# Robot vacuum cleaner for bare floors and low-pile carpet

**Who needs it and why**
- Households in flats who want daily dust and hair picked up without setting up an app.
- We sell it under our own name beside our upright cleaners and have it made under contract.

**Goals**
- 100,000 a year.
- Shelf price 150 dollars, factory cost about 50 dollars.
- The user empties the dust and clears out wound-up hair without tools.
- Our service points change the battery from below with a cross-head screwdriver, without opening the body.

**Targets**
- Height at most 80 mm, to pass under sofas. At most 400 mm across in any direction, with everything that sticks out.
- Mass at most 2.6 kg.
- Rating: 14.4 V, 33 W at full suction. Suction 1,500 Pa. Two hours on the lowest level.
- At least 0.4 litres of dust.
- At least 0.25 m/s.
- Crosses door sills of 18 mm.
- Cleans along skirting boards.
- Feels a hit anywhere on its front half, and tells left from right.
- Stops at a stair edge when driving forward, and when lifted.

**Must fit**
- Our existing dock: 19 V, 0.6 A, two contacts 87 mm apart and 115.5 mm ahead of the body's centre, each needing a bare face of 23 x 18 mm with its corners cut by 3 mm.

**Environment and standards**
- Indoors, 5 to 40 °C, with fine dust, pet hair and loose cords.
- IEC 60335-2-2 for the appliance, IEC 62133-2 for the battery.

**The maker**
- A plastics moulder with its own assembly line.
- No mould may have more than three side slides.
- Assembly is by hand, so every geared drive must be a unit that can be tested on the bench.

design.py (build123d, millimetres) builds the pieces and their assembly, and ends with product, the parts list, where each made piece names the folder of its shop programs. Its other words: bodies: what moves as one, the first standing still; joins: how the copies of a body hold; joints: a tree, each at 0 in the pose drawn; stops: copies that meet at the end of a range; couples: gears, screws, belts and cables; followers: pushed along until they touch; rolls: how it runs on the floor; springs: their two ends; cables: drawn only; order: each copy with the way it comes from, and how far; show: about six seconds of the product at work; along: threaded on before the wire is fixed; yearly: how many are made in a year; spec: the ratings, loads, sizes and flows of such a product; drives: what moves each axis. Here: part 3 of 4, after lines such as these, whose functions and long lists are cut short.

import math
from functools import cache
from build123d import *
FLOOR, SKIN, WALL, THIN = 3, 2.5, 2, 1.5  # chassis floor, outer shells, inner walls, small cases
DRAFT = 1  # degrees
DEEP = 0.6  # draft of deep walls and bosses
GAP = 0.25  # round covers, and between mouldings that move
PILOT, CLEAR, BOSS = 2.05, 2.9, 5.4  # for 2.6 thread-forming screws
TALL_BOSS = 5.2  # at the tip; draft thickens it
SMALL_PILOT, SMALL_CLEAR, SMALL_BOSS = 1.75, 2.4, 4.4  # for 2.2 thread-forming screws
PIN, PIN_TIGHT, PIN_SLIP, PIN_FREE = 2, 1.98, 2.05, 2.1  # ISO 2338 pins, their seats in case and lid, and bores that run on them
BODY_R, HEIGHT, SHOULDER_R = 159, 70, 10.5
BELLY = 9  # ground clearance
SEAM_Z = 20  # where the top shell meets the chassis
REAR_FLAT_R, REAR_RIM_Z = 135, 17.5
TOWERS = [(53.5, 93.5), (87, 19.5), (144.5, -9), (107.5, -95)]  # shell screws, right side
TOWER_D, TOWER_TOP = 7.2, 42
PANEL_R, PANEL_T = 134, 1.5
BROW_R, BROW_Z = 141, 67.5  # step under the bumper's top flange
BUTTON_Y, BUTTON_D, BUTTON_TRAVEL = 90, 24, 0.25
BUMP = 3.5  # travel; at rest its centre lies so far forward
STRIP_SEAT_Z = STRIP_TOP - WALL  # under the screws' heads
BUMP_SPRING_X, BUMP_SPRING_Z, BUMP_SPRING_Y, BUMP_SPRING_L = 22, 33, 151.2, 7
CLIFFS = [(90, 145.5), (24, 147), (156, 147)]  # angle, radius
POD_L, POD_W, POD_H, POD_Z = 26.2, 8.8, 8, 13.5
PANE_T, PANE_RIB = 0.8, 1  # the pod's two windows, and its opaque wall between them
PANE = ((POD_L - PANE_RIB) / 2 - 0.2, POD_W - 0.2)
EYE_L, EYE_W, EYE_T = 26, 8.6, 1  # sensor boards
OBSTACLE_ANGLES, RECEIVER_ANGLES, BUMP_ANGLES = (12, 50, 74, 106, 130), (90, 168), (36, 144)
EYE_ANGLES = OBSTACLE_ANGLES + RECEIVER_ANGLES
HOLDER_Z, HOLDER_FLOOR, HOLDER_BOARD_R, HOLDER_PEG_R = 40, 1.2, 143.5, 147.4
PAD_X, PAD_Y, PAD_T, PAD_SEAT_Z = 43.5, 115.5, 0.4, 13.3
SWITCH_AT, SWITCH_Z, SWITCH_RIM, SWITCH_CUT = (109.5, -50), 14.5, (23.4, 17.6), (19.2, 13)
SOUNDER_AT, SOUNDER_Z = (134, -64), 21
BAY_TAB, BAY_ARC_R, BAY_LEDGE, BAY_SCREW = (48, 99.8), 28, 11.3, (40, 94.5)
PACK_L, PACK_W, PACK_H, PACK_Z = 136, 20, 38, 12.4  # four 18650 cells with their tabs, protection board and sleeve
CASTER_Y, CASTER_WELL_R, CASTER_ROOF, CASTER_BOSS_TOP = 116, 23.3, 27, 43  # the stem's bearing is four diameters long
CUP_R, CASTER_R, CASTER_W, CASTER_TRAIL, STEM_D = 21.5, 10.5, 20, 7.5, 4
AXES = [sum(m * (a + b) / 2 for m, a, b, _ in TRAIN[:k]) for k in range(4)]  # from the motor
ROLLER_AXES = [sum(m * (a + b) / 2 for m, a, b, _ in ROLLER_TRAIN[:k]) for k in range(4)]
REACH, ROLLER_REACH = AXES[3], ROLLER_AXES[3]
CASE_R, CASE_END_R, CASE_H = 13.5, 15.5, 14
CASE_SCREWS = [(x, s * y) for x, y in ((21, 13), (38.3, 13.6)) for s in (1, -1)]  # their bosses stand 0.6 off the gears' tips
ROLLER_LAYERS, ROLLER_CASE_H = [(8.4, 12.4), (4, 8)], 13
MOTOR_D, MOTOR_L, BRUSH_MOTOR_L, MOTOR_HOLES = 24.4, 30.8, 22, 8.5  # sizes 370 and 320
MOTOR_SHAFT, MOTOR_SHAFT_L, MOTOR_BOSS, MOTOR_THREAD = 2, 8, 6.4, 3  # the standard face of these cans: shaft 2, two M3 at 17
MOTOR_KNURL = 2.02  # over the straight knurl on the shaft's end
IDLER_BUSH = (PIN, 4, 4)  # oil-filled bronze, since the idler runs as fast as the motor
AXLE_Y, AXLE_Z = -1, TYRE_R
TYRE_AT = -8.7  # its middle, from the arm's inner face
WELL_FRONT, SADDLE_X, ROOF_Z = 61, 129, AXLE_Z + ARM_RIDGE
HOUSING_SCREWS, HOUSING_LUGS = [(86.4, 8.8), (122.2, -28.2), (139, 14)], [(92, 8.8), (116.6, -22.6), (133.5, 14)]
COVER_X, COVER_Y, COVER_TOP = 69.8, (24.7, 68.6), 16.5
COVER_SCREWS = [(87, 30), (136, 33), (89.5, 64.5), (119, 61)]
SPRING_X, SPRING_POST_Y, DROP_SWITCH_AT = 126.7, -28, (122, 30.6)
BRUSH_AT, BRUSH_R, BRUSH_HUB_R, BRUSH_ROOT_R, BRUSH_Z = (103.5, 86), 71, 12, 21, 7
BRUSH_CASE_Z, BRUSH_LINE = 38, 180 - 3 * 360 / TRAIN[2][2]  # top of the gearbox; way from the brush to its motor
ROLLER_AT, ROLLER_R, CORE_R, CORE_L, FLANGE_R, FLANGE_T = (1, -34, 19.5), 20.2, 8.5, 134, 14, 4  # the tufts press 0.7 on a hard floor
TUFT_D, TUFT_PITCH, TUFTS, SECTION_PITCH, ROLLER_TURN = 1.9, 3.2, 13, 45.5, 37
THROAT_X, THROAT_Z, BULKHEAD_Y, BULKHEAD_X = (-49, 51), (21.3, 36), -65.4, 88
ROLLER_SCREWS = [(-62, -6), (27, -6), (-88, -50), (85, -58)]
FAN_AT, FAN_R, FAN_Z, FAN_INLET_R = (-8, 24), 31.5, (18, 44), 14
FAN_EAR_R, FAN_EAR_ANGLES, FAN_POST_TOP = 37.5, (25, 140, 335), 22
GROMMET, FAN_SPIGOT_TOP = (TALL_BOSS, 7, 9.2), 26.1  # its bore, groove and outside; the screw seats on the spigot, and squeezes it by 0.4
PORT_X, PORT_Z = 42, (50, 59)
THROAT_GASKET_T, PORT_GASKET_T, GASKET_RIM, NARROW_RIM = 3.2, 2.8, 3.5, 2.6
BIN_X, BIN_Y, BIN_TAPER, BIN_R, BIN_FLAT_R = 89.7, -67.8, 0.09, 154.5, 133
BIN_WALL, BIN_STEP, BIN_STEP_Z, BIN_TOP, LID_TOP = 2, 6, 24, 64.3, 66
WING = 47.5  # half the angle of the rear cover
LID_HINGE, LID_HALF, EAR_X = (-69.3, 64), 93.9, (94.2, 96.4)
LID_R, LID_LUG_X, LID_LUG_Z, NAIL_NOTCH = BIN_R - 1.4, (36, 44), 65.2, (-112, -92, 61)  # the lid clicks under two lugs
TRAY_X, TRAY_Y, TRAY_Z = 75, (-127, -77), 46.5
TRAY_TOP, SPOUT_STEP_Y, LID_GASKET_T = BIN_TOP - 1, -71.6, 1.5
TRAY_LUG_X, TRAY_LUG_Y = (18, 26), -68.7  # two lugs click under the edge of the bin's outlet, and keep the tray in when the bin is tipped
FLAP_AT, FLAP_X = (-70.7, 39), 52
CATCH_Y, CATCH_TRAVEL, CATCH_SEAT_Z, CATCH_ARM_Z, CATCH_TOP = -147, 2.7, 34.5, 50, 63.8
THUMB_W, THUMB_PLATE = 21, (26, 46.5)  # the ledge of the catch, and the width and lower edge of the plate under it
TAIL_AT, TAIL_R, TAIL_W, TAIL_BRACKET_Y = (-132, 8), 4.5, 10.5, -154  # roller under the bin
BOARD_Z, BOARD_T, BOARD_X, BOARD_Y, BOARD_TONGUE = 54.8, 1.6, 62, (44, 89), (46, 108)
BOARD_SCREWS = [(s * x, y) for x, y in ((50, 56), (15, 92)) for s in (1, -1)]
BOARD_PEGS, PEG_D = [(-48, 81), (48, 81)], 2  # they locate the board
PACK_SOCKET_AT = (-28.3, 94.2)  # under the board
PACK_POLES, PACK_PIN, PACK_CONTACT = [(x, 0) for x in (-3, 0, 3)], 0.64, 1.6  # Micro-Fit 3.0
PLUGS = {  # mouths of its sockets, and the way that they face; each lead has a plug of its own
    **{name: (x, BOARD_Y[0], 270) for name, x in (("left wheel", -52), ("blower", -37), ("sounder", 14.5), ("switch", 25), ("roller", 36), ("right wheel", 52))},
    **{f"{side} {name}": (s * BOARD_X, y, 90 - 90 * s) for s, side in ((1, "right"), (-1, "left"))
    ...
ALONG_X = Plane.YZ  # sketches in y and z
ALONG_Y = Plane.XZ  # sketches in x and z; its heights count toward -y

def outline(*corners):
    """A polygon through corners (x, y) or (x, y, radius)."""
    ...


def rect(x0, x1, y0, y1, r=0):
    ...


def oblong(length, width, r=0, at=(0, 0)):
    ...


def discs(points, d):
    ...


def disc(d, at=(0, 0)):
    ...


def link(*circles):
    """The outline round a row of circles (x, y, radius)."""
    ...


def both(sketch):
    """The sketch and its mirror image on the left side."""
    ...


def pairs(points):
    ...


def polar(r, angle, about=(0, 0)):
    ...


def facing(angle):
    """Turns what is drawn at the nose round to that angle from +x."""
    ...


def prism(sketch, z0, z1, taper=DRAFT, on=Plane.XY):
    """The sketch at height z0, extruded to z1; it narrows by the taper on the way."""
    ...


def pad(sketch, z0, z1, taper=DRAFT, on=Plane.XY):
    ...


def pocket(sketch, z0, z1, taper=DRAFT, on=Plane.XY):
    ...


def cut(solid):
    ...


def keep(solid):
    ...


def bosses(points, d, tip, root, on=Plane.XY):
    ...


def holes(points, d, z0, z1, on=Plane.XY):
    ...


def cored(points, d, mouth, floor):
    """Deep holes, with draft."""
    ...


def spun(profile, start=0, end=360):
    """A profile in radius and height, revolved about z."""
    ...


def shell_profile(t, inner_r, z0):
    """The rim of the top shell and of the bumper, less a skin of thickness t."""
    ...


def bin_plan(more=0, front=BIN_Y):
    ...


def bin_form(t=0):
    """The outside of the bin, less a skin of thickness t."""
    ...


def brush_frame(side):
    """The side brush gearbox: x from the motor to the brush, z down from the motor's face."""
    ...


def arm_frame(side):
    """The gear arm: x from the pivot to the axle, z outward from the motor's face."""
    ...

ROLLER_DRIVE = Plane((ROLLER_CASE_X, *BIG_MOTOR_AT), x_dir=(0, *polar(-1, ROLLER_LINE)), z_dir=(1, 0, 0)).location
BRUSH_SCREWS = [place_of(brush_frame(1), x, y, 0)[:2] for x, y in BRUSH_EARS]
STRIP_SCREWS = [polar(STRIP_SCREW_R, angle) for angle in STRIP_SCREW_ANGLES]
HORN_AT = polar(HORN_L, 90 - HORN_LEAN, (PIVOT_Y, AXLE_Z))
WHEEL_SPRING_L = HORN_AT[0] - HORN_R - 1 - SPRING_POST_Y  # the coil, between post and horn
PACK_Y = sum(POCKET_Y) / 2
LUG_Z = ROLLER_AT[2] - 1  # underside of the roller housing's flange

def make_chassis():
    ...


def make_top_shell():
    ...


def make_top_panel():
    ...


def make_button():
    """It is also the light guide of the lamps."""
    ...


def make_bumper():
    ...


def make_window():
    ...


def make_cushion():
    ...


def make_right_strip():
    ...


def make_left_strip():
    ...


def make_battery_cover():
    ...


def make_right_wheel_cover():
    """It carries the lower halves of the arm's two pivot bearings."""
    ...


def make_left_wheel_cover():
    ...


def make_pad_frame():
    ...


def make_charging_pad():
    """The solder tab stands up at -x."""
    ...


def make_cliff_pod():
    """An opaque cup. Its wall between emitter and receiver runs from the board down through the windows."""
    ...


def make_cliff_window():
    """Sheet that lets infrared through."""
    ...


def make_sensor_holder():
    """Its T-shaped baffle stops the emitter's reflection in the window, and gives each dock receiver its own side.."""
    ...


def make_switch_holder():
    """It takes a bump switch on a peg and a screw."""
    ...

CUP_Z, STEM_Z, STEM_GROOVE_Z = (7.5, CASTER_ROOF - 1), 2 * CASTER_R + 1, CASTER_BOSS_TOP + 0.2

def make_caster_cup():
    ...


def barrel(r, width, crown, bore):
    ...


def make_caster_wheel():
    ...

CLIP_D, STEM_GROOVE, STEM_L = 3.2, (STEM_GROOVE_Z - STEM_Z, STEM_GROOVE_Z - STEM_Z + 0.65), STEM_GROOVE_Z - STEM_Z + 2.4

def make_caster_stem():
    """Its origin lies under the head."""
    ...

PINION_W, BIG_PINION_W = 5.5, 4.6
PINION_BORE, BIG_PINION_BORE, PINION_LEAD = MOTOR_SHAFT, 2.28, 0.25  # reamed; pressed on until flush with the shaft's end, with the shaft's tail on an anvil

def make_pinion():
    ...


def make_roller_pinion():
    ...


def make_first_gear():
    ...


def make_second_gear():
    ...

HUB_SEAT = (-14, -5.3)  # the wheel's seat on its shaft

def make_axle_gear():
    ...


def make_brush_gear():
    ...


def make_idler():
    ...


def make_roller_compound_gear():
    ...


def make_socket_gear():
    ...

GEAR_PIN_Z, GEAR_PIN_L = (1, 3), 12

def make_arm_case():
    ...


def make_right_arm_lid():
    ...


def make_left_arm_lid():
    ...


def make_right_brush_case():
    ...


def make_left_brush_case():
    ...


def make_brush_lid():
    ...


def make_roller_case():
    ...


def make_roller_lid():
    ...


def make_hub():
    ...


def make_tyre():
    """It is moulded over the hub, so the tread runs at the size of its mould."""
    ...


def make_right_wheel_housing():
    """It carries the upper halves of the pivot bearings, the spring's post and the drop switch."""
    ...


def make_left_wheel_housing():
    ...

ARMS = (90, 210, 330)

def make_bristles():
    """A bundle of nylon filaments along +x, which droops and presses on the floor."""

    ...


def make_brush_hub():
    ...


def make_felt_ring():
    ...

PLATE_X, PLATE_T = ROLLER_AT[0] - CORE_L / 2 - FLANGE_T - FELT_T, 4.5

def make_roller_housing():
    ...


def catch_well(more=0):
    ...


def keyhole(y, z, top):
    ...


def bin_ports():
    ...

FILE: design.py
@cache
def make_bin():
    (tail_y, tail_z), floor = TAIL_AT, BELLY
    with BuildPart() as fittings:
        pad(catch_well(1.9) - catch_well(-0.3), floor, BIN_TOP, DEEP)
        bosses([(0, CATCH_Y)], TALL_BOSS, CATCH_SEAT_Z, floor)
        bosses([(0, CATCH_Y)], 3, CATCH_SEAT_Z + 3, CATCH_SEAT_Z)
        pad(oblong(TAIL_W + 4.4, 2 * TAIL_R + 4.6, 2, (0, tail_y)), floor, tail_z + TAIL_R + 2.2)
        # ribs under the filter tray, the front ones with slots for the flap
        pad(both(rect(FLAP_X + 0.2, FLAP_X + 2.3, -80, BIN_Y)), floor, TRAY_Z, DEEP)
        for s in (1, -1):
            pocket(keyhole(*FLAP_AT, TRAY_Z + 1), s * FLAP_X, s * (FLAP_X + 4), 0, ALONG_X)
        pad(both(rect(59, 61.2, -150, TRAY_Y[0] + 3)), floor, TRAY_Z + 4, DEEP)
        pocket(rect(-TRAY_X, TRAY_X, TRAY_Y[0] - 0.05, 0), TRAY_Z, BIN_TOP, -DRAFT)
        keep(bin_form(BIN_WALL / 2))
    with BuildPart() as skids:
        for x in (11.4, 21.3, 31):
            pad(both(rect(x - 0.6, x + 0.6, -BODY_R, -120)), floor, SEAM_Z, 0)
        for y in (-140.5, -145, -149.5):  # ribs for the fingers that pinch the bin against the thumb on the catch
            pad(both(rect(16.5, 21, y - 0.6, y + 0.6)), floor, SEAM_Z, 0)
        keep(spun(outline((BIN_FLAT_R + 2, BELLY), (BIN_R - 1, REAR_RIM_Z - 4), (BIN_R - 1, REAR_RIM_Z - 0.6), (BIN_FLAT_R + 2, BELLY + 1.4))))
    with BuildPart() as tub:
        add(bin_form())
        cut(bin_form(BIN_WALL))
        keep(prism(oblong(400, 400), 0, BIN_TOP, 0))
        add([*fittings.solids(), *skids.solids()])
        pocket(both(rect(40.5, 47.5, -90.5, -88) - rect(41.5, 46.5, -91, -89)), BELLY - 1, BELLY + 0.4, 0)  # grooves round two small pads
        pad(disc(6.4, (0, CATCH_Y)), REAR_RIM_Z - 2.5, BELLY)  # foot of the roller's bracket
        pocket(both(outline((83, -70), (87.5, -70), (90, -100), (85, -100, 1.5))), BELLY - 1, BELLY + 0.5, 0)
        pocket(oblong(TAIL_W + 1.2, 2 * TAIL_R + 1.4, 0.8, (0, tail_y)), BELLY - 1, tail_z + TAIL_R + 0.6)
        cored([(0, CATCH_Y)], PILOT, BELLY, CATCH_SEAT_Z - 8)
        # inlet, outlet, the lid's hinge and the catch's slot
        pocket(bin_ports(), -BIN_Y - 2, -BIN_Y + 2.5, 0, ALONG_Y)
        pocket(rect(-LID_HALF - GAP, LID_HALF + GAP, LID_HINGE[0] - 3, 0), HEIGHT, LID_HINGE[1] - 2.2, 0)
        ear = rect(LID_HINGE[0] - 3, LID_HINGE[0] + 2, LID_HINGE[1] - 3, LID_TOP)
        for s in (1, -1):
            pad(ear, s * EAR_X[0], s * EAR_X[1], 0, ALONG_X)
        pad(both(rect(EAR_X[0], EAR_X[0] + 1, LID_HINGE[0] - 3, LID_HINGE[0] + 1)), LID_HINGE[1] - 3, BIN_STEP_Z + 1, -DEEP)
        pocket(keyhole(*LID_HINGE, HEIGHT), -BODY_R, BODY_R, 0, ALONG_X)
        pocket(rect(-BODY_R, BODY_R, *NAIL_NOTCH[:2]) - bin_plan(BIN_STEP - 0.3), NAIL_NOTCH[2], HEIGHT, -DRAFT)
        pocket(rect(-7.3, 7.3, -BODY_R, CATCH_Y - 3), CATCH_ARM_Z - CATCH_TRAVEL - 0.3, HEIGHT, -DRAFT)
    return tub.part


@cache
def make_bin_lid():
    y, z = LID_HINGE
    with BuildPart() as lid:
        pad((bin_plan(BIN_STEP + 0.5, y - 3.4) & disc(2 * LID_R)) + rect(-LID_HALF, LID_HALF, y - 4, y), BIN_TOP, LID_TOP, 0)
        pad(disc(2 * (LID_TOP - z), LID_HINGE), -LID_HALF, LID_HALF, 0, ALONG_X)
        lip = (bin_plan(BIN_STEP - 1.7, y - 8) & disc(2 * (BIN_R - 1.8))) - (bin_plan(BIN_STEP - 3, 0) & disc(2 * (BIN_R - 3.1)))
        pad(lip - rect(-13, 13, -BODY_R, -120), BIN_TOP, BIN_TOP - 2, 0)
        pocket(rect(-9.3, 9.3, -BODY_R, CATCH_Y + 5.8, 1), 0, HEIGHT, 0)
        pad(disc(PIN, LID_HINGE), -EAR_X[1], EAR_X[1], 0, ALONG_X)
        pocket(both(rect(LID_LUG_X[0] - 0.5, LID_LUG_X[1] + 0.5, -BODY_R, -120)) - disc(2 * LID_R - 1.6), LID_LUG_Z - 0.05, HEIGHT, 0)
    return lid.part


@cache
def make_bin_cover():
    with BuildPart() as cover:
        add(spun((shell_profile(0, 140, SEAM_Z) - shell_profile(WALL, 130, SEAM_Z - 1)) & rect(0, BODY_R, 0, LID_TOP + 0.2), 270 - WING + 0.2, 270 + WING - 0.2))
        add(spun(rect(BODY_R - WALL, BODY_R, REAR_RIM_Z, SEAM_Z), 270 - WING + 0.2, 270 + WING - 0.2))
        for z in (28, 42):  # ribs that are welded to the bin
            touch = [BIN_R + 0.55 * (h - REAR_RIM_Z + 1) / (HEIGHT - REAR_RIM_Z + 1) for h in (z, z + 1.4)]
            add(spun(outline((touch[0], z), (BODY_R - 1, z), (BODY_R - 1, z + 1.4), (touch[1], z + 1.4)), 236, 304))
        lug = outline((LID_R, LID_LUG_Z), (LID_R + 1.6, LID_LUG_Z), (LID_R + 1.6, LID_TOP + 0.2), (LID_R, LID_TOP + 0.2), (LID_R - 0.45, LID_TOP - 0.15))
        add(spun(lug, 240, 300) & prism(both(rect(*LID_LUG_X, -BODY_R, 0)), BIN_TOP, HEIGHT, 0))
        window = rect(-THUMB_PLATE[0] / 2 - 0.3, THUMB_PLATE[0] / 2 + 0.3, THUMB_PLATE[1] - CATCH_TRAVEL, CATCH_ARM_Z + WALL)  # its edges are the catch's stops
        pocket(window + rect(-THUMB_W / 2 - 0.3, THUMB_W / 2 + 0.3, CATCH_ARM_Z, HEIGHT), BODY_R + 1, BIN_R - 3, DEEP, ALONG_Y)  # open above, for the thumb
    return cover.part


@cache
def make_catch():
    """The thumb presses its ledge down, and pulls the bin out by the ledge's lip."""
    ledge = CATCH_ARM_Z
    with BuildPart() as catch:
        for z in (CATCH_TOP, 46):
            pad(Pos(0, 0.05) * catch_well(-0.1), ledge + 1, z, DEEP)
        pocket(both(rect(4.2, 7.2, CATCH_Y - 3.8, CATCH_Y + 3.7, 0.5)), 45, CATCH_TOP - WALL, DEEP)
        pocket(disc(5.8, (0, CATCH_Y)), 45, CATCH_TOP - WALL, DEEP)
        pad(outline((CATCH_Y - 2.8, CATCH_TOP), (CATCH_Y - 2.75, BROW_Z - 0.1), (CATCH_Y - 2, BROW_Z - 0.1), (CATCH_Y + 2.5, CATCH_TOP)), -6, 6, 0, ALONG_X)
        pad(rect(-7, 7, -BODY_R + 1, CATCH_Y - 5), ledge, ledge + WALL, 0)
        pad(rect(-THUMB_W / 2, THUMB_W / 2, -BODY_R + 1, -BIN_R - 0.8), ledge, ledge + WALL, 0)
        pad(rect(-THUMB_PLATE[0] / 2, THUMB_PLATE[0] / 2, -BODY_R - 0.2, -BODY_R + 1.8, 0.6), ledge + WALL, THUMB_PLATE[1], DEEP)
        pad(rect(-THUMB_W / 2, THUMB_W / 2, -BODY_R - 0.2, -BODY_R + 1.2, 0.6), ledge + WALL, ledge + WALL + 1.8, 5)
    return catch.part


@cache
def make_flap():
    """It hangs over the inlet and keeps the dirt in."""
    with BuildPart() as flap:
        pad(outline((-FLAP_X, 0), (-FLAP_X, THROAT_Z[0] - FLAP_AT[1] - 1.5, 3), (FLAP_X, THROAT_Z[0] - FLAP_AT[1] - 1.5, 3), (FLAP_X, 0)), -0.45, 0.45, 0)
        pad(disc(PIN), -FLAP_X - 2.5, FLAP_X + 2.5, 0, ALONG_X)
    return flap.part


FILTER_PLAN = (2 * TRAY_X - 3.4, TRAY_Y[1] - TRAY_Y[0] - 3.4)
MESH_T, FOAM_T, PLEAT_H = 0.3, 3, 8
SPOUT_X = PORT_X + NARROW_RIM + 0.4


def tray_port():
    lugs = both(rect(*TRAY_LUG_X, PORT_Z[1] - 1.6, PORT_Z[1] + 1))
    return prism(rect(-PORT_X, PORT_X, *PORT_Z, 1.5) - lugs, -SPOUT_STEP_Y - 1, -SPOUT_STEP_Y + THIN + 0.1, 0, ALONG_Y)


@cache
def make_filter_tray():
    y0, y1 = TRAY_Y
    top = TRAY_Z + THIN
    spout = rect(-SPOUT_X, SPOUT_X, y1 - 1, SPOUT_STEP_Y)
    with BuildPart() as tray:
        pad(rect(-TRAY_X, TRAY_X, y0, y1, 3) + spout, TRAY_Z, top, 0)
        pad(rect(-TRAY_X, TRAY_X, y0, y1, 3) - rect(-TRAY_X + 1.7, TRAY_X - 1.7, y0 + 1.7, y1 - 1.7, 1.3), top, TRAY_TOP, DEEP)
        pad(spout, top, TRAY_TOP, 0)
        pocket(rect(1.7 - SPOUT_X, SPOUT_X - 1.7, y1 - 0.1, SPOUT_STEP_Y - THIN), top, TRAY_TOP + 1, -DEEP)
        cut(tray_port())
        barb = outline((SPOUT_STEP_Y - 1, PORT_Z[1] - 1.6), (TRAY_LUG_Y - 1, PORT_Z[1] - 1.6), (TRAY_LUG_Y, PORT_Z[1] - 0.4), (TRAY_LUG_Y, PORT_Z[1] - 0.05), (SPOUT_STEP_Y - 1, PORT_Z[1] - 0.05))
        for s in (1, -1):
            pad(barb, *[s * x for x in TRAY_LUG_X], 0, ALONG_X)
        pocket(rect(-PORT_X, PORT_X, y1 - 3, y1 + 1), BIN_TOP + 1, top + MESH_T + FOAM_T + PLEAT_H)
        with BuildSketch() as windows:
            with Locations((0, (y0 + y1) / 2)):
                with GridLocations(28.6, 22, 5, 2):
                    RectangleRounded(26.6, 20, 2)
        pocket(windows.sketch, TRAY_Z - 1, top + 1, 0)
        pad(both(rect(FLAP_X + 2.2, FLAP_X + 3.6, -80, y1)), TRAY_Z, TRAY_Z - 3, 0)  # tabs beside the bin's ribs
    return tray.part


def lid_gasket_corners(out):
    """An edge of the closed band on the rim of the tray and of its spout. With the outlet gasket, it makes all air pass the filters."""
    x, (y0, y1) = TRAY_X + out, TRAY_Y
    side = [(SPOUT_X + out, SPOUT_STEP_Y + min(out, 0.1)), (SPOUT_X + out, y1 + out), (x, y1 + out), (x, y0 - out)]
    return side + [(-x, y) for x, y in side[::-1]]


LID_GASKET_EDGES = (1.2, -2.8)


@cache
def make_lid_gasket():
    with BuildPart() as gasket:
        outer, inner = (outline(*lid_gasket_corners(out)) for out in LID_GASKET_EDGES)
        pad(outer - inner, 0, LID_GASKET_T, 0)
    return gasket.part


@cache
def make_filter_foam():
    with BuildPart() as foam:
        pad(oblong(*FILTER_PLAN, 1.5), 0, FOAM_T, 0)
    return foam.part


@cache
def make_tail_roller():
    with BuildPart() as roller:
        add(barrel(TAIL_R, TAIL_W, 1.3, PIN_FREE))
        for side in (1, -1):
            cored([(0, 0)], PIN_FREE + 0.14, side * TAIL_W / 2, 0)
    return roller.part


@cache
def make_tail_bracket():
    y, z = TAIL_AT
    with BuildPart() as bracket:
        pad(rect(-5.5, 5.5, TAIL_BRACKET_Y, y, 1) + rect(-7.4, 7.4, y - 6.8, y + 8, 1) + oblong(21.4, 4.8, 1, (0, y)), BELLY, BELLY - 3.6, 3)
        pocket(oblong(TAIL_W + 0.8, 2 * TAIL_R + 1.2, 0.6, (0, y)), 0, BELLY + 1, -DEEP)
        pocket(rect(-9.2, 9.2, y - PIN / 2, y + PIN / 2), BELLY + 1, z - PIN / 2, 0)
        holes([(0, CATCH_Y)], CLEAR, 0, BELLY + 1)
        holes([(0, CATCH_Y)], 5.6, 0, BELLY - 1.4)
    return bracket.part


# Boards and springs


def main_board_corners():
    (y0, y1), (x, y2) = BOARD_Y, BOARD_TONGUE
    right = [(BOARD_X, y0, 1), (BOARD_X, y1, 1), (x, y1, 2), (x, y2, 2)]
    return right + [(-a, b, r) for a, b, r in right[::-1]]


@cache
def make_main_board():
    with BuildPart() as board:
        pad(outline(*main_board_corners()), 0, BOARD_T, 0)
        holes(BOARD_SCREWS, SMALL_CLEAR, -1, BOARD_T + 1)
        holes(BOARD_PEGS, PEG_D + 0.2, -1, BOARD_T + 1)
        holes([(PACK_SOCKET_AT[0] + x, PACK_SOCKET_AT[1]) for x, _ in PACK_POLES], 1.02, -1, BOARD_T + 1)
        holes([(PLUGS["switch"][0], BOARD_Y[0] + 4.6)], 3, -1, BOARD_T + 1)  # for the peg of the main switch's socket
    return board.part


@cache
def make_sensor_board():
    with BuildPart() as board:
        pad(oblong(EYE_L, EYE_W), 0, EYE_T, 0)
        holes([(0, 0)], SMALL_CLEAR, -1, EYE_T + 1)
    return board.part


@cache
def make_receiver_board():
    with BuildPart() as board:
        pad(oblong(EYE_L, EYE_W), 0, EYE_T, 0)
    return board.part


# wire, outside diameter, active coils, free length, fitted length
WHEEL_SPRING = (0.6, 5.8, 48, 36, WHEEL_SPRING_L)  # free length inside the hooks, no initial tension; the robot's weight keeps the arm on its stop against it and the wheel's running torque
BUMPER_SPRING = (0.35, 5.4, 5, 11, BUMP_SPRING_L)
CATCH_SPRING = (0.5, 5, 16, 36, CATCH_TOP - WALL - CATCH_SEAT_Z)


def coil(wire, outer, coils, free, fitted):
    with BuildPart() as spring:
        pad(disc(outer) - disc(outer - 2 * wire), 0, fitted, 0)
    return spring.part


def make_wheel_spring():
    return coil(*WHEEL_SPRING)


def make_bumper_spring():
    return coil(*BUMPER_SPRING)


def make_catch_spring():
    return coil(*CATCH_SPRING)


# Bought parts

WASHER_T = 0.5


def pan_screw(d, length, head, height, point):
    with BuildPart() as screw:
        tip = [(0.1 * d, -length), (d / 2, 0.8 * d - length)] if point else [(0.38 * d, -length), (d / 2, 0.3 - length)]
        add(spun(outline((0, -length), *tip, (d / 2, 0), (head / 2, 0), (head / 2, 0.55 * height), (0.33 * head, height), (0, height))))
        pocket(oblong(0.55 * head, 0.12 * head) + oblong(0.12 * head, 0.55 * head), height + 1, 0.45 * height, 0)
    return screw.part


@cache
def make_screw():
    return pan_screw(2.6, 8, 4.9, 2.16, True)


@cache
def make_small_screw():
    return pan_screw(2.2, 6.5, 4.2, 1.83, True)


@cache
def make_switch_screw():
    return pan_screw(1.6, 9, 3, 1.33, True)


@cache
def make_motor_screw():
    return pan_screw(MOTOR_THREAD, 4, 5.6, 2.4, False)


@cache
def make_roller_motor_screw():
    return pan_screw(DC_MOTOR_THREAD, 4, 5, 2.1, False)


@cache
def make_pin(d=PIN, length=GEAR_PIN_L):
    with BuildPart() as pin:
        pad(disc(d), 0, length, 0)
        chamfer(pin.edges().filter_by(GeomType.CIRCLE), 0.1 * d)
    return pin.part


@cache
def make_bush(bore, outside, length):
    with BuildPart() as bush:
        pad(disc(outside) - disc(bore), 0, length, 0)
        chamfer(bush.edges().filter_by(GeomType.CIRCLE), 0.3)
    return bush.part


def make_clip():
    with BuildPart() as clip:
        pad(disc(7) - disc(CLIP_D) - outline((0, -1.35), (4, -1.5), (4, 1.5), (0, 1.35)), 0, 0.6, 0)
    return clip.part


@cache
def make_motor(d, length, boss, shaft, screws_at):
    """A brushed can motor; its face lies on z = 0."""
    with BuildPart() as motor:
        pad(disc(d), 0, 3 - length, 0)
        fillet(motor.edges().group_by(Axis.Z)[-1], 0.9)
        pad(disc(d - 1), 3 - length, -length, 0)
        pad(disc(boss), 0, 1.7, 0)
        pad(disc(boss), -length, -length - 1.5, 0)
        pad(both(oblong(0.4, 2.4, at=(0.33 * d, 0))), -length, -length - 3, 0)
        holes([(0, 0)], shaft + 0.04, 3, -length - 2)
        holes([(0, screws_at), (0, -screws_at)], MOTOR_THREAD, 1, -3.2)
    return motor.part


@cache
def make_motor_shaft(d, front, rear):
    with BuildPart() as shaft:
        pad(disc(d), -rear, front, 0)
        pad(disc(MOTOR_KNURL), front - PINION_W + PINION_LEAD, front, 0)  # its ridges are left off
        chamfer(shaft.edges().group_by(Axis.Z)[-1], 0.2)
    return shaft.part


def make_encoder_board():
    """It sits on the motor's terminals, with two Hall sensors beside the magnet and a plug."""
    z = -MOTOR_L - 3
    with BuildPart() as board:
        pad(disc(MOTOR_D - 1) - disc(4), z, z - 1, 0)
        pad(oblong(1.5, 4, at=(7.8, 0)) + oblong(4, 1.5, at=(0, 7.8)) + oblong(3.6, 10.5, at=(-8.6, 0)), z - 1, z - 4.5, 0)
    return board.part


def make_encoder_magnet():
    with BuildPart() as magnet:
        pad(disc(12) - disc(MOTOR_SHAFT), -MOTOR_L - 4.6, -MOTOR_L - 7.4, 0)
    return magnet.part

def make_blower():
    """Scroll case with the inlet on top and the outlet toward -x."""
    z0, z1 = FAN_Z
    ears = [polar(FAN_EAR_R, angle) for angle in FAN_EAR_ANGLES]
    with BuildPart() as blower:
        pad(disc(2 * FAN_R) + rect(-42, 0, -FAN_R, -11), z0 + 5, z1, 0)
        fillet(blower.faces().sort_by(Axis.Z)[-1].edges(), 1.2)
        pad(disc(40), z0 + 5, z0, 8)
        for at, angle in zip(ears, FAN_EAR_ANGLES):
            pad(link((*at, 5.4), (*polar(FAN_R - 2, angle), 5.8)), FAN_POST_TOP + THIN, FAN_POST_TOP + 2 * THIN, 0)
        pocket(disc(2 * FAN_R - 4) + rect(-43, 0, 2 - FAN_R, -13), z0 + 7, z1 - WALL, 0)
        holes([(0, 0)], 2 * FAN_INLET_R - 2, z1 + 1, z1 - 3)
        holes([(0, 0)], 3.05, z0 + 1, z0 + 8)
        holes(ears, GROMMET[1], z0, z1)
    return blower.part


def make_impeller():
    z0 = FAN_Z[0] + 7.6
    with BuildPart() as impeller:
        pad(disc(3), FAN_Z[0] + 1.1, z0, 0)
        add(spun(outline((0, z0), (25, z0), (25, z0 + 1), (11, z0 + 1), (7, z0 + 8, 3), (0, z0 + 8))))
        with BuildSketch() as vanes:
            with PolarLocations(18, 11):
                Rectangle(15, 0.9, rotation=40)
        pad(vanes.sketch, z0 + 0.5, z0 + 13, 0)
        pad(disc(50) - disc(27), z0 + 13, z0 + 14, 0)
    return impeller.part


def make_grommet():
    bore, groove, rim = (d / 2 for d in GROMMET)
    with BuildPart() as grommet:
        add(spun(outline((bore, 0), (rim, 0), (rim, THIN), (groove, THIN), (groove, 2 * THIN), (rim, 2 * THIN), (rim, 3 * THIN), (bore, 3 * THIN))))
    return grommet.part


def make_washer():
    with BuildPart() as washer:
        pad(disc(7) - disc(3.2), 0, WASHER_T, 0)
    return washer.part


def make_pack_socket():
    """Micro-Fit 3.0 header, three ways; it hangs under the main board, whose underside lies on z = 0."""
    with BuildPart() as header:
        pad(oblong(12.65, 4.4), 0, -9.9, 0)
        pad(outline((-2.2, -9.4), (-3.6, -7.6), (-2.2, -7.6)), -0.7, 0.7, 0, ALONG_X)
        pocket(oblong(8.7, 2.7), -2.9, -10, 0)
        with Locations(*PACK_POLES):
            cut(make_pack_pin())
    return header.part


@cache
def make_pack_pin():
    with BuildPart() as pin:
        pad(oblong(PACK_PIN, PACK_PIN), 3, -7.5, 0)
        pad(oblong(1.5, PACK_PIN), 0, -2.9, 0)
    return pin.part


@cache
def make_pack_contact():
    """It is crimped on a wire of the pack."""
    with BuildPart() as contact:
        pad(oblong(PACK_CONTACT, PACK_CONTACT), -3.5, -16.9, 0)
        pocket(oblong(PACK_PIN, PACK_PIN), -3, -9, 0)
    return contact.part


def make_pack_plug():
    """Its Micro-Fit 3.0 receptacle, on the end of the pack's lead; the latch faces the pocket."""
    with BuildPart() as plug:
        pad(oblong(9.85, 4.4), -9.9, -16.9, 0)
        pad(oblong(8.6, 2.6), -9.9, -3, 0)
        latch = outline((-2.2, -13), (-3.7, -13), (-3.7, -16.5), (-4.7, -16.5), (-4.7, -6), (-3.7, -6), (-2.9, -7.55), (-3.7, -7.55), (-3.7, -11.8), (-2.2, -11.8))
        pad(latch, -1.7, 1.7, 0, ALONG_X)
        with Locations(*PACK_POLES):
            pocket(oblong(PACK_CONTACT, PACK_CONTACT), -2, -17, 0)
    return plug.part


def make_pack():
    with BuildPart() as pack:
        pad(oblong(PACK_W, PACK_H, 8.5, (0, PACK_H / 2)), -PACK_L / 2, PACK_L / 2, 0, ALONG_X)
        fillet(pack.faces().filter_by(Axis.X).edges(), 1)
    return pack.part


PACK_PAD = (110, 12, 1.5)


@cache
def make_pack_pad():
    with BuildPart() as foam:
        pad(oblong(*PACK_PAD[:2], 1), 0, PACK_PAD[2], 0)
    return foam.part


def make_mesh():
    with BuildPart() as mesh:
        pad(oblong(*FILTER_PLAN, 1.5), 0, MESH_T, 0)
    return mesh.part


def make_pleated_filter():
    length, width = FILTER_PLAN
    folds = [((k / 36 - 0.5) * (length - 2), 0.3 + (PLEAT_H - 1.4) * (k % 2)) for k in range(37)]
    with BuildPart() as pleats:
        pad(oblong(length + 0.3, width + 0.3, 1.5) - oblong(length - 2.6, width - 2.6), 0, PLEAT_H, 0)
        pad(outline(*folds, *[(x, z + 0.8) for x, z in folds[::-1]]), 1 - width / 2, width / 2 - 1, 0, ALONG_Y)
    return pleats.part


def make_main_switch():
    """Rocker switch; the rim's underside lies on z = 0."""
    with BuildPart() as housing:
        pad(oblong(*SWITCH_RIM, 1.8), 0, 3, 0)
        chamfer(housing.faces().sort_by(Axis.Z)[-1].edges(), 0.5)
        pad(oblong(SWITCH_CUT[0] - 0.3, SWITCH_CUT[1] - 0.3), 0, -12.5, 0)
        end = SWITCH_CUT[0] / 2 - 0.2
        pad(both(outline((end, -1.7), (end + 0.75, -2.6), (end, -8))), -2.8, 2.8, 0, ALONG_Y)
        pad(oblong(0.8, 4.8) + oblong(0.8, 4.8, at=(7, 0)), -12.5, -20, 0)
        pocket(oblong(19.4, 13.6), 0.6, 4, 0)
        pocket(oblong(16.6, 10.8), -3, 4, 0)
        holes([(0, 2.2)], 1.3, -7.6, 7.6, ALONG_Y)
    return housing.part


def make_rocker():
    """It stands at on."""
    with BuildPart() as rocker:
        pad(outline((-9.3, 0.8), (9.3, 3), (9.1, 5.2), (0, 3.6), (-9.3, 3.2)), -6.6, 6.6, 0, ALONG_Y)
        pad(disc(1.2, (0, 2.2)), -7.5, 7.5, 0, ALONG_Y)
    return rocker.part


def make_sounder():
    with BuildPart() as sounder:
        pad(disc(13), 0, 6, 0)
        holes([(0, 0)], 2, -1, 1.5)
        pad(discs(pairs([(3.2, 0)]), 0.7), 6, 9, 0)
    return sounder.part


def make_hall_sensor():
    with BuildPart() as sensor:
        pad(oblong(14, 8), 0, 1, 0)
        pad(oblong(3, 4, at=(-3, 0)) + oblong(3.5, 6, at=(4.5, 0)), 1, 2.6, 0)
    return sensor.part


# Catalogue units

SUB_MICROSWITCH_LEVER_HX = -5.4  # lever's hinge along x
SUB_MICROSWITCH_LEVER_HY = 5.3  # lever's hinge above the mounting holes
SUB_MICROSWITCH_LEVER_REACH = 10.8  # lever's length from its hinge
SUB_MICROSWITCH_LEVER_LIFT = 12.5  # lever's slope at rest
SUB_MICROSWITCH_LEVER_WIDE = 3.2  # lever width
SUB_MICROSWITCH_LEVER_ROLLER = 0  # roller diameter, 0 for a plain lever
SUB_MICROSWITCH_LEVER_RISE = 0  # roller's axis above the lever
SUB_MICROSWITCH_LEVER_L = 12.8  # case length
SUB_MICROSWITCH_LEVER_H = 6.5  # case height
SUB_MICROSWITCH_LEVER_T = 5.8  # case thickness
SUB_MICROSWITCH_LEVER_BELOW = 1.5  # mounting holes above the case's foot
SUB_MICROSWITCH_LEVER_PITCH = 6.5  # between the mounting holes
SUB_MICROSWITCH_LEVER_HOLE = 2  # mounting hole
SUB_MICROSWITCH_LEVER_PX = -1.5  # plunger from the middle, along x
SUB_MICROSWITCH_LEVER_PD = 1.6  # plunger diameter
SUB_MICROSWITCH_LEVER_TX = [-5.08, 0, 5.08]  # terminals along x
SUB_MICROSWITCH_LEVER_TERM_W = 1.2  # terminal width
SUB_MICROSWITCH_LEVER_TERM_L = 3.5  # terminal length
SUB_MICROSWITCH_LEVER_TERM_T = 0.5  # terminal thickness
SUB_MICROSWITCH_LEVER_EYE = 0  # hole in the terminal, 0 for none


def make_sub_microswitch_lever_case():
    top = SUB_MICROSWITCH_LEVER_H - SUB_MICROSWITCH_LEVER_BELOW
    with BuildPart() as case:
        with Locations((0, top - SUB_MICROSWITCH_LEVER_H / 2, SUB_MICROSWITCH_LEVER_T / 2)):
            Box(SUB_MICROSWITCH_LEVER_L, SUB_MICROSWITCH_LEVER_H, SUB_MICROSWITCH_LEVER_T)
        chamfer(case.edges().filter_by(Axis.Z), 0.4)
        with Locations((-SUB_MICROSWITCH_LEVER_PITCH / 2, 0, SUB_MICROSWITCH_LEVER_T / 2), (SUB_MICROSWITCH_LEVER_PITCH / 2, 0, SUB_MICROSWITCH_LEVER_T / 2)):
            Cylinder(SUB_MICROSWITCH_LEVER_HOLE / 2, SUB_MICROSWITCH_LEVER_T, mode=Mode.SUBTRACT)
        with Locations((SUB_MICROSWITCH_LEVER_PX, top - 1.4, SUB_MICROSWITCH_LEVER_T / 2)):
            Box(SUB_MICROSWITCH_LEVER_PD + 0.9, 2.8, SUB_MICROSWITCH_LEVER_PD + 0.1, mode=Mode.SUBTRACT)  # the plunger's guide
        with Locations((SUB_MICROSWITCH_LEVER_HX, SUB_MICROSWITCH_LEVER_HY, SUB_MICROSWITCH_LEVER_T / 2)):
            Cylinder(0.65, SUB_MICROSWITCH_LEVER_WIDE + 0.2, mode=Mode.SUBTRACT)  # groove for the lever's hinge
        with BuildSketch(Plane.XY.offset(SUB_MICROSWITCH_LEVER_T - 1.2)):
            with Locations((0, top - SUB_MICROSWITCH_LEVER_H / 2)):
                Rectangle(SUB_MICROSWITCH_LEVER_L, SUB_MICROSWITCH_LEVER_H)
                Rectangle(SUB_MICROSWITCH_LEVER_L - 0.4, SUB_MICROSWITCH_LEVER_H - 0.4, mode=Mode.SUBTRACT)
        extrude(amount=0.15, mode=Mode.SUBTRACT)  # joint of case and cover
    return case.part


def make_sub_microswitch_lever_lever():
    under = (SUB_MICROSWITCH_LEVER_PX - SUB_MICROSWITCH_LEVER_HX) * math.tan(math.radians(SUB_MICROSWITCH_LEVER_LIFT)) + SUB_MICROSWITCH_LEVER_HY  # the lever's height over the plunger
    foot = SUB_MICROSWITCH_LEVER_H - SUB_MICROSWITCH_LEVER_BELOW - 1
    with BuildPart() as lever:
        with Locations(Location((SUB_MICROSWITCH_LEVER_HX, SUB_MICROSWITCH_LEVER_HY, SUB_MICROSWITCH_LEVER_T / 2), (0, 0, SUB_MICROSWITCH_LEVER_LIFT))):
            Cylinder(0.6, SUB_MICROSWITCH_LEVER_WIDE)  # rolled end, the hinge
            with Locations((SUB_MICROSWITCH_LEVER_REACH / 2, 0, 0)):
                Box(SUB_MICROSWITCH_LEVER_REACH, 0.3, SUB_MICROSWITCH_LEVER_WIDE)
            if SUB_MICROSWITCH_LEVER_ROLLER:
                with Locations((SUB_MICROSWITCH_LEVER_REACH, SUB_MICROSWITCH_LEVER_RISE / 2 + 0.3, SUB_MICROSWITCH_LEVER_WIDE / 2 - 0.15), (SUB_MICROSWITCH_LEVER_REACH, SUB_MICROSWITCH_LEVER_RISE / 2 + 0.3, 0.15 - SUB_MICROSWITCH_LEVER_WIDE / 2)):
                    Box(2, SUB_MICROSWITCH_LEVER_RISE + 0.9, 0.3)  # ears
                with Locations((SUB_MICROSWITCH_LEVER_REACH, SUB_MICROSWITCH_LEVER_RISE, 0)):
                    Cylinder(SUB_MICROSWITCH_LEVER_ROLLER / 2, SUB_MICROSWITCH_LEVER_WIDE - 0.6)
                    Cylinder(0.6, SUB_MICROSWITCH_LEVER_WIDE + 0.4)
        with Locations(Location((SUB_MICROSWITCH_LEVER_PX, (under - 0.1 + foot) / 2, SUB_MICROSWITCH_LEVER_T / 2), (90, 0, 0))):
            Cylinder(SUB_MICROSWITCH_LEVER_PD / 2, under - 0.1 - foot)  # the plunger, which follows the lever
    return lever.part


def make_sub_microswitch_lever_terminals():
    with BuildPart() as tabs:
        with Locations(*[(x, -SUB_MICROSWITCH_LEVER_BELOW - SUB_MICROSWITCH_LEVER_TERM_L / 2, SUB_MICROSWITCH_LEVER_T / 2) for x in SUB_MICROSWITCH_LEVER_TX]):
            Box(SUB_MICROSWITCH_LEVER_TERM_T, SUB_MICROSWITCH_LEVER_TERM_L, SUB_MICROSWITCH_LEVER_TERM_W)
        if SUB_MICROSWITCH_LEVER_EYE:
            with Locations(*[Location((x, -SUB_MICROSWITCH_LEVER_BELOW - SUB_MICROSWITCH_LEVER_TERM_L + 2.2, SUB_MICROSWITCH_LEVER_T / 2), (0, 90, 0)) for x in SUB_MICROSWITCH_LEVER_TX]):
                Cylinder(SUB_MICROSWITCH_LEVER_EYE / 2, 2, mode=Mode.SUBTRACT)
    return tabs.part


TACT_SWITCH_W = 6  # body, both ways
TACT_SWITCH_H = 5  # height of the button's top over the board
TACT_SWITCH_HB = 3.5  # height of the body over the board
TACT_SWITCH_BUTTON = 3.5  # button diameter
TACT_SWITCH_RIM = 5  # height of the button's round part; below H if a square head for a cap stands on it
TACT_SWITCH_SQ = 0.0  # side of the square head, 0 if none
TACT_SWITCH_PX = 8  # terminals apart along x, middle of hole or pad
TACT_SWITCH_PY = 4.5  # terminals apart along y
TACT_SWITCH_LEG = 0.7  # terminal width
TACT_SWITCH_PIN = 0  # terminal length below the board's top, 0 for surface mount
TACT_SWITCH_SPAN = 9  # width over the terminals


def make_tact_switch_body():
    side, pin = TACT_SWITCH_W / 2, TACT_SWITCH_PX / 2
    leg = [(side - 0.3, 1), (side - 0.3, 1.3), (side + 0.7, 1.3), (side + 0.7, 0.3), (TACT_SWITCH_SPAN / 2, 0.3), (TACT_SWITCH_SPAN / 2, 0), (side + 0.4, 0), (side + 0.4, 1)]
    if TACT_SWITCH_PIN:  # kinked, so that it holds in the board until it is soldered
        leg = [(side - 0.3, 1), (side - 0.3, 1.3), (pin + 0.15, 1.3), (pin + 0.15, 0), (TACT_SWITCH_SPAN / 2, -1), (pin + 0.15, -2), (pin + 0.1, -TACT_SWITCH_PIN),
               (pin - 0.1, -TACT_SWITCH_PIN), (pin - 0.15, -2), (TACT_SWITCH_SPAN / 2 - 0.3, -1), (pin - 0.15, 0), (pin - 0.15, 1)]
    with BuildPart() as body:
        with Locations((0, 0, (TACT_SWITCH_HB - 0.4) / 2)):
            Box(TACT_SWITCH_W, TACT_SWITCH_W, TACT_SWITCH_HB - 0.4)
        with Locations((0, 0, TACT_SWITCH_HB - 0.2)):
            Box(TACT_SWITCH_W - 0.3, TACT_SWITCH_W - 0.3, 0.4)  # the steel cover
        with Locations(*[(s * 0.38 * TACT_SWITCH_W, t * 0.38 * TACT_SWITCH_W, TACT_SWITCH_HB + 0.1) for s in (-1, 1) for t in (-1, 1)]):
            Cylinder(0.07 * TACT_SWITCH_W, 0.2)  # the pegs that rivet it on
        with Locations((0, 0, TACT_SWITCH_HB)):
            Cylinder(TACT_SWITCH_BUTTON / 2 + 0.1, 2.6, mode=Mode.SUBTRACT)
        for y in (-TACT_SWITCH_PY / 2, TACT_SWITCH_PY / 2):
            with BuildSketch(Plane.XZ.offset(y)):
                with BuildLine():
                    Polyline(*leg, close=True)
                make_face()
                mirror(about=Plane.YZ)
            extrude(amount=TACT_SWITCH_LEG / 2, both=True)
    return body.part


def make_tact_switch_button():
    with BuildPart() as button:
        with Locations((0, 0, TACT_SWITCH_HB - 0.8)):
            Cylinder(TACT_SWITCH_BUTTON / 2, TACT_SWITCH_RIM - TACT_SWITCH_HB + 0.8, align=(Align.CENTER, Align.CENTER, Align.MIN))
        chamfer(button.faces().sort_by(Axis.Z)[-1].edges(), 0.15)
        if TACT_SWITCH_SQ:
            with Locations((0, 0, (TACT_SWITCH_RIM + TACT_SWITCH_H) / 2)):
                Box(TACT_SWITCH_SQ, TACT_SWITCH_SQ, TACT_SWITCH_H - TACT_SWITCH_RIM)  # a cap presses onto it
    return button.part


DC_MOTOR_D = 27.7  # can diameter
DC_MOTOR_FLATS = []  # thickness over the can's flats; none if it is round
DC_MOTOR_BODY = 37.8  # length of the can and its end cap
DC_MOTOR_CAP = 5.5  # length of the end cap
DC_MOTOR_TABS = 5  # length of the terminals behind it
DC_MOTOR_SHAFT = 2.3  # shaft diameter, round
DC_MOTOR_SHAFT_L = 12  # shaft's end from the front
DC_MOTOR_BOSS = 10  # boss round the shaft, diameter
DC_MOTOR_BOSS_H = 2  # boss height
DC_MOTOR_SCREWS = [-8, 8]  # threads in the front from the middle, along x; none if it is clamped
DC_MOTOR_THREAD = 2.5  # their thread
DC_MOTOR_VENTS = []  # cooling windows in the can, height; none if closed


def dc_motor_helper(width, top, length):
    with BuildSketch(Plane.XY.offset(top)) as outline:
        Circle(width / 2)
        for flats in DC_MOTOR_FLATS:
            Rectangle(width + 1, flats + width - DC_MOTOR_D, mode=Mode.INTERSECT)
    return extrude(outline.sketch, -length)


def make_dc_motor_motor():
    top = Align.CENTER, Align.CENTER, Align.MAX
    with BuildPart() as motor:
        add(dc_motor_helper(DC_MOTOR_D, 0, DC_MOTOR_BODY - DC_MOTOR_CAP))
        fillet(motor.faces().sort_by(Axis.Z)[-1].edges(), 0.9)  # the can is drawn from sheet
        add(dc_motor_helper(DC_MOTOR_D - 1, DC_MOTOR_CAP - DC_MOTOR_BODY, DC_MOTOR_CAP))  # plastic end cap
        Cylinder(DC_MOTOR_BOSS / 2, DC_MOTOR_BOSS_H, align=(Align.CENTER, Align.CENTER, Align.MIN))
        Cylinder(DC_MOTOR_SHAFT / 2 + 0.02, 2 * DC_MOTOR_BOSS_H + 2, mode=Mode.SUBTRACT)
        with Locations((0, 0, -DC_MOTOR_BODY)):
            Cylinder(DC_MOTOR_BOSS / 2, DC_MOTOR_TABS / 2, align=top)  # rear bearing
        with Locations((-DC_MOTOR_D * 0.33, 0, -DC_MOTOR_BODY), (DC_MOTOR_D * 0.33, 0, -DC_MOTOR_BODY)):
            Box(0.4, DC_MOTOR_D * 0.1, DC_MOTOR_TABS, align=top)  # terminals
        for x in DC_MOTOR_SCREWS:
            with Locations((x, 0, 0)):
                Cylinder(DC_MOTOR_THREAD / 2, 6, mode=Mode.SUBTRACT)
        for high in DC_MOTOR_VENTS:
            with Locations((0, DC_MOTOR_D / 2, -high), (0, -DC_MOTOR_D / 2, -high)):
                Box(DC_MOTOR_D * 0.35, 4, high, mode=Mode.SUBTRACT)
    return motor.part


def make_dc_motor_shaft():
    with BuildPart() as shaft:
        with Locations((0, 0, -DC_MOTOR_BOSS_H - 0.9)):
            Cylinder(DC_MOTOR_SHAFT / 2, DC_MOTOR_SHAFT_L + DC_MOTOR_BOSS_H + 0.9, align=(Align.CENTER, Align.CENTER, Align.MIN))
        chamfer(shaft.edges().group_by(Axis.Z)[-1], 0.2)
    return shaft.part


# Places

SIDES = (1, -1)  # copy 1 is on the right, copy 2 on the left
FLIP = Rot(180, 0, 0)
ARM = [arm_frame(s) for s in SIDES]
AXLE = [frame * Pos(REACH, 0) for frame in ARM]
BRUSH = [brush_frame(s) for s in SIDES]
BRUSH_AXIS = [Pos(*at) for at in pairs([BRUSH_AT])]
ROLLER = Plane(ROLLER_AT, x_dir=(0, *polar(1, ROLLER_TURN - 90)), z_dir=(1, 0, 0)).location
ROLLER_MOTOR = ROLLER_DRIVE * Rot(0, 0, 90)
IDLE_END = ROLLER * Pos(0, 0, -CORE_L / 2) * FLIP
PLATE = Plane((PLATE_X, *ROLLER_AT[1:]), x_dir=(0, -1, 0), z_dir=(-1, 0, 0)).location
BUMPER = Pos(0, BUMP)
PODS = [facing(angle) * Pos(0, r, POD_Z) for angle, r in CLIFFS]
EYE_Z = HOLDER_Z + HOLDER_FLOOR + EYE_W / 2
WALL_BOARD = Plane((0, HOLDER_BOARD_R, EYE_Z), x_dir=(-1, 0, 0), z_dir=(0, 1, 0)).location
BUMP_SWITCHES = [facing(angle) * Pos(0, HOLDER_PEG_R, HOLDER_Z + HOLDER_FLOOR) for angle in BUMP_ANGLES]
HOUSING_TOP = ROOF_Z + THIN + 0.3
DROP_SWITCHES = [Pos(*DROP_SWITCH_AT, HOUSING_TOP), Pos(-DROP_SWITCH_AT[0], DROP_SWITCH_AT[1], HOUSING_TOP + SUB_MICROSWITCH_LEVER_T) * Rot(0, 180, 0)]
MAIN_SWITCH = Pos(*SWITCH_AT, SWITCH_Z) * FLIP
CASTER_AXLE = (0, CASTER_Y + CASTER_TRAIL, CASTER_R)
TRAY = Pos(0, sum(TRAY_Y) / 2, TRAY_Z + THIN)
PACK_SOCKET = Pos(*PACK_SOCKET_AT, BOARD_Z)
HALL_AT = (-PAD_X + 2, PAD_Y - 8, PAD_SEAT_Z + WALL)
TO_X, TO_Y, TO_REAR = Rot(0, 90, 0), Rot(-90, 0, 0), Rot(90, 0, 0)
CASTER_PIN_L, TAIL_PIN_L, ROLLER_PIN_L = 28, 18, 14

if __name__ == "__main__":
    wheel_motor = make_motor(MOTOR_D, MOTOR_L, MOTOR_BOSS, MOTOR_SHAFT, MOTOR_HOLES)
    brush_motor = make_motor(MOTOR_D, BRUSH_MOTOR_L, MOTOR_BOSS, MOTOR_SHAFT, MOTOR_HOLES)
    assembly = Compound(children=[
        Pos() * make_chassis(),  # Chassis-1
        Pos() * make_top_shell(),  # Top shell-1
        Pos(0, 0, HEIGHT - PANEL_T) * make_top_panel(),  # Top panel-1
        Pos(0, BUTTON_Y) * make_button(),  # Button-1
        *[Pos(*at, TOWER_TOP - WALL) * FLIP * make_screw() for at in pairs(TOWERS)],  # Shell screw
        BUMPER * make_bumper(),  # Bumper-1
        BUMPER * make_window(),  # Bumper window-1
        BUMPER * make_cushion(),  # Bumper cushion-1
        BUMPER * make_right_strip(),  # Right bumper strip-1
        BUMPER * make_left_strip(),  # Left bumper strip-1
        *[BUMPER * Pos(*at, STRIP_SEAT_Z) * FLIP * make_small_screw() for at in pairs(STRIP_SCREWS)],  # Strip screw
        *[Pos(s * BUMP_SPRING_X, BUMP_SPRING_Y, BUMP_SPRING_Z) * TO_Y * make_bumper_spring() for s in SIDES],  # Bumper spring
        Pos() * make_battery_cover(),  # Battery cover-1
        *[Pos(*at, BAY_LEDGE + 0.2) * FLIP * make_screw() for at in pairs([BAY_SCREW])],  # Battery cover screw
        Pos(0, PACK_Y, PACK_Z) * make_pack(),  # Battery pack-1
        PACK_SOCKET * make_pack_plug(),  # Battery plug-1
        *[PACK_SOCKET * Pos(*at) * make_pack_contact() for at in PACK_POLES],  # Battery plug terminal
        PACK_SOCKET * make_pack_socket(),  # Battery socket-1
        *[PACK_SOCKET * Pos(*at) * make_pack_pin() for at in PACK_POLES],  # Battery socket terminal
        Pos(0, PACK_Y, BAY_LEDGE) * make_pack_pad(),  # Battery pad-1
        *[Pos(s * PAD_X, PAD_Y, BELLY) * make_pad_frame() for s in SIDES],  # Pad frame
        *[Pos(s * PAD_X, PAD_Y, BELLY + 1) * Rot(0, 0, 90 - 90 * s) * make_charging_pad() for s in SIDES],  # Charging pad
        MAIN_SWITCH * make_main_switch(),  # Main switch-1
        MAIN_SWITCH * make_rocker(),  # Rocker-1
        Pos(*SOUNDER_AT, SOUNDER_Z) * make_sounder(),  # Sounder-1
        Pos(*HALL_AT) * make_hall_sensor(),  # Hall sensor-1
        *[pod * make_cliff_pod() for pod in PODS],  # Cliff pod
        *[pod * Pos(s * (PANE[0] + PANE_RIB + 0.2) / 2, 0) * make_cliff_window() for pod in PODS for s in SIDES],  # Cliff window
        *[pod * Pos(0, 0, POD_H + EYE_T) * FLIP * make_sensor_board() for pod in PODS],  # Sensor board
        *[pod * Pos(0, 0, POD_H + EYE_T) * make_small_screw() for pod in PODS],  # Pod screw
        *[facing(angle) * Pos(0, 0, HOLDER_Z) * make_sensor_holder() for angle in EYE_ANGLES],  # Sensor holder
        *[facing(angle) * Pos(0, 0, HOLDER_Z) * make_switch_holder() for angle in BUMP_ANGLES],  # Switch holder
        *[facing(angle) * WALL_BOARD * make_sensor_board() for angle in OBSTACLE_ANGLES],  # Sensor board
        *[facing(angle) * WALL_BOARD * make_receiver_board() for angle in RECEIVER_ANGLES],  # Receiver board
        *[place * make_sub_microswitch_lever_case() for place in BUMP_SWITCHES + DROP_SWITCHES],  # Microswitch
        *[place * make_sub_microswitch_lever_lever() for place in BUMP_SWITCHES + DROP_SWITCHES],  # Microswitch lever
        *[place * make_sub_microswitch_lever_terminals() for place in BUMP_SWITCHES + DROP_SWITCHES],  # Microswitch terminals
        *[place * Pos(SUB_MICROSWITCH_LEVER_PITCH / 2, 0, SUB_MICROSWITCH_LEVER_T) * make_switch_screw() for place in BUMP_SWITCHES],  # Switch screw
        Pos(0, 0, BOARD_Z) * make_main_board(),  # Main board-1
        *[Pos(*at, BOARD_Z + BOARD_T) * make_small_screw() for at in BOARD_SCREWS],  # Board screw
        Pos(0, BUTTON_Y, BOARD_Z + BOARD_T) * make_tact_switch_body(),  # Start switch-1
        Pos(0, BUTTON_Y, BOARD_Z + BOARD_T) * make_tact_switch_button(),  # Start switch plunger-1
        Pos(0, CASTER_Y) * make_caster_cup(),  # Caster cup-1
        Pos(0, CASTER_Y, STEM_Z) * make_caster_stem(),  # Caster stem-1
        Pos(0, CASTER_Y, STEM_GROOVE_Z) * make_clip(),  # Caster clip-1
        Pos(*CASTER_AXLE) * TO_X * make_caster_wheel(),  # Caster wheel-1
        Pos(*CASTER_AXLE) * TO_X * Pos(0, 0, -CASTER_PIN_L / 2) * make_pin(PIN, CASTER_PIN_L),  # Caster axle-1
        Pos() * make_right_wheel_cover(),  # Right wheel cover-1
        Pos() * make_left_wheel_cover(),  # Left wheel cover-1
        *[Pos(*at, COVER_TOP - THIN) * FLIP * make_screw() for at in pairs(COVER_SCREWS)],  # Wheel cover screw
        Pos() * make_right_wheel_housing(),  # Right wheel housing-1
        Pos() * make_left_wheel_housing(),  # Left wheel housing-1
        *[Pos(*at, AXLE_Z + WALL) * make_screw() for at in pairs(HOUSING_SCREWS)],  # Wheel housing screw
        *[Pos(s * SPRING_X, SPRING_POST_Y, HORN_AT[1]) * TO_Y * make_wheel_spring() for s in SIDES],  # Wheel spring
        *[arm * make_arm_case() for arm in ARM],  # Arm case
        ARM[0] * make_right_arm_lid(),  # Right arm lid-1
        ARM[1] * make_left_arm_lid(),  # Left arm lid-1
        *[arm * wheel_motor for arm in ARM],  # Wheel motor
        *[arm * make_motor_shaft(MOTOR_SHAFT, MOTOR_SHAFT_L, MOTOR_L + 7.6) for arm in ARM],  # Wheel motor shaft
        *[arm * make_encoder_board() for arm in ARM],  # Encoder board
        *[arm * make_encoder_magnet() for arm in ARM],  # Encoder magnet
        *[axle * Pos(0, 0, -5) * make_bush(6, 10, 6) for axle in AXLE],  # Axle bush
        *[axle * make_axle_gear() for axle in AXLE],  # Axle gear
        *[axle * make_hub() for axle in AXLE],  # Wheel hub
        *[axle * Pos(0, 0, TYRE_AT) * make_tyre() for axle in AXLE],  # Tyre
        *[axle * Pos(0, 0, HUB_SEAT[0] - THIN) * FLIP * make_screw() for axle in AXLE],  # Hub screw
        BRUSH[0] * make_right_brush_case(),  # Right brush case-1
        BRUSH[1] * make_left_brush_case(),  # Left brush case-1
        *[box * make_brush_lid() for box in BRUSH],  # Brush lid
        *[box * brush_motor for box in BRUSH],  # Brush motor
        *[box * make_motor_shaft(MOTOR_SHAFT, MOTOR_SHAFT_L, BRUSH_MOTOR_L + 2) for box in BRUSH],  # Brush motor shaft
        *[axis * Pos(0, 0, BRUSH_CASE_Z) * Rot(0, 0, 90 - 90 * s) * FLIP * make_brush_gear() for axis, s in zip(BRUSH_AXIS, SIDES)],  # Brush gear
        *[Pos(*at, BRUSH_CASE_Z) * make_screw() for at in pairs(BRUSH_SCREWS)],  # Brush drive screw
        *[axis * Pos(0, 0, SEAM_Z) * make_felt_ring() for axis in BRUSH_AXIS],  # Felt ring
        *[axis * make_brush_hub() for axis in BRUSH_AXIS],  # Brush hub
        *[axis * Rot(0, 0, angle) * make_bristles() for axis in BRUSH_AXIS for angle in ARMS],  # Bristle bundle
        *[box * Pos(0, 0, MOTOR_SHAFT_L - PINION_W) * make_pinion() for box in ARM + BRUSH],  # Pinion
        *[box * Pos(AXES[1], 0) * make_first_gear() for box in ARM + BRUSH],  # First gear
        *[box * Pos(AXES[2], 0) * make_second_gear() for box in ARM + BRUSH],  # Second gear
        *[box * Pos(x, 0, z) * make_pin() for box in ARM + BRUSH for x, z in zip(AXES[1:], GEAR_PIN_Z)],  # Gear pin
        *[box * Pos(0, s * MOTOR_HOLES, THIN) * make_motor_screw() for box in ARM + BRUSH for s in SIDES],  # Motor screw

        *[box * Pos(*at, CASE_H + THIN) * make_small_screw() for box in ARM + BRUSH for at in CASE_SCREWS],  # Lid screw
        Pos() * make_roller_housing(),  # Roller housing-1
        *[Pos(*at, LUG_Z + WALL) * make_screw() for at in ROLLER_SCREWS],  # Roller housing screw
        ROLLER_DRIVE * make_roller_case(),  # Roller gear case-1
        ROLLER_DRIVE * make_roller_lid(),  # Roller gear lid-1
        ROLLER_MOTOR * make_dc_motor_motor(),  # Roller motor-1
        ROLLER_MOTOR * make_dc_motor_shaft(),  # Roller motor shaft-1
        ROLLER_DRIVE * Pos(0, 0, DC_MOTOR_SHAFT_L - BIG_PINION_W) * make_roller_pinion(),  # Roller pinion-1
        ROLLER_DRIVE * Pos(ROLLER_AXES[1], 0) * make_idler(),  # Idler-1
        ROLLER_DRIVE * Pos(ROLLER_AXES[1], 0, ROLLER_LAYERS[0][0]) * make_bush(*IDLER_BUSH),  # Idler bush-1
        ROLLER_DRIVE * Pos(ROLLER_AXES[2], 0) * make_roller_compound_gear(),  # Roller compound gear-1
        ROLLER_DRIVE * Pos(ROLLER_REACH, 0) * make_socket_gear(),  # Socket gear-1
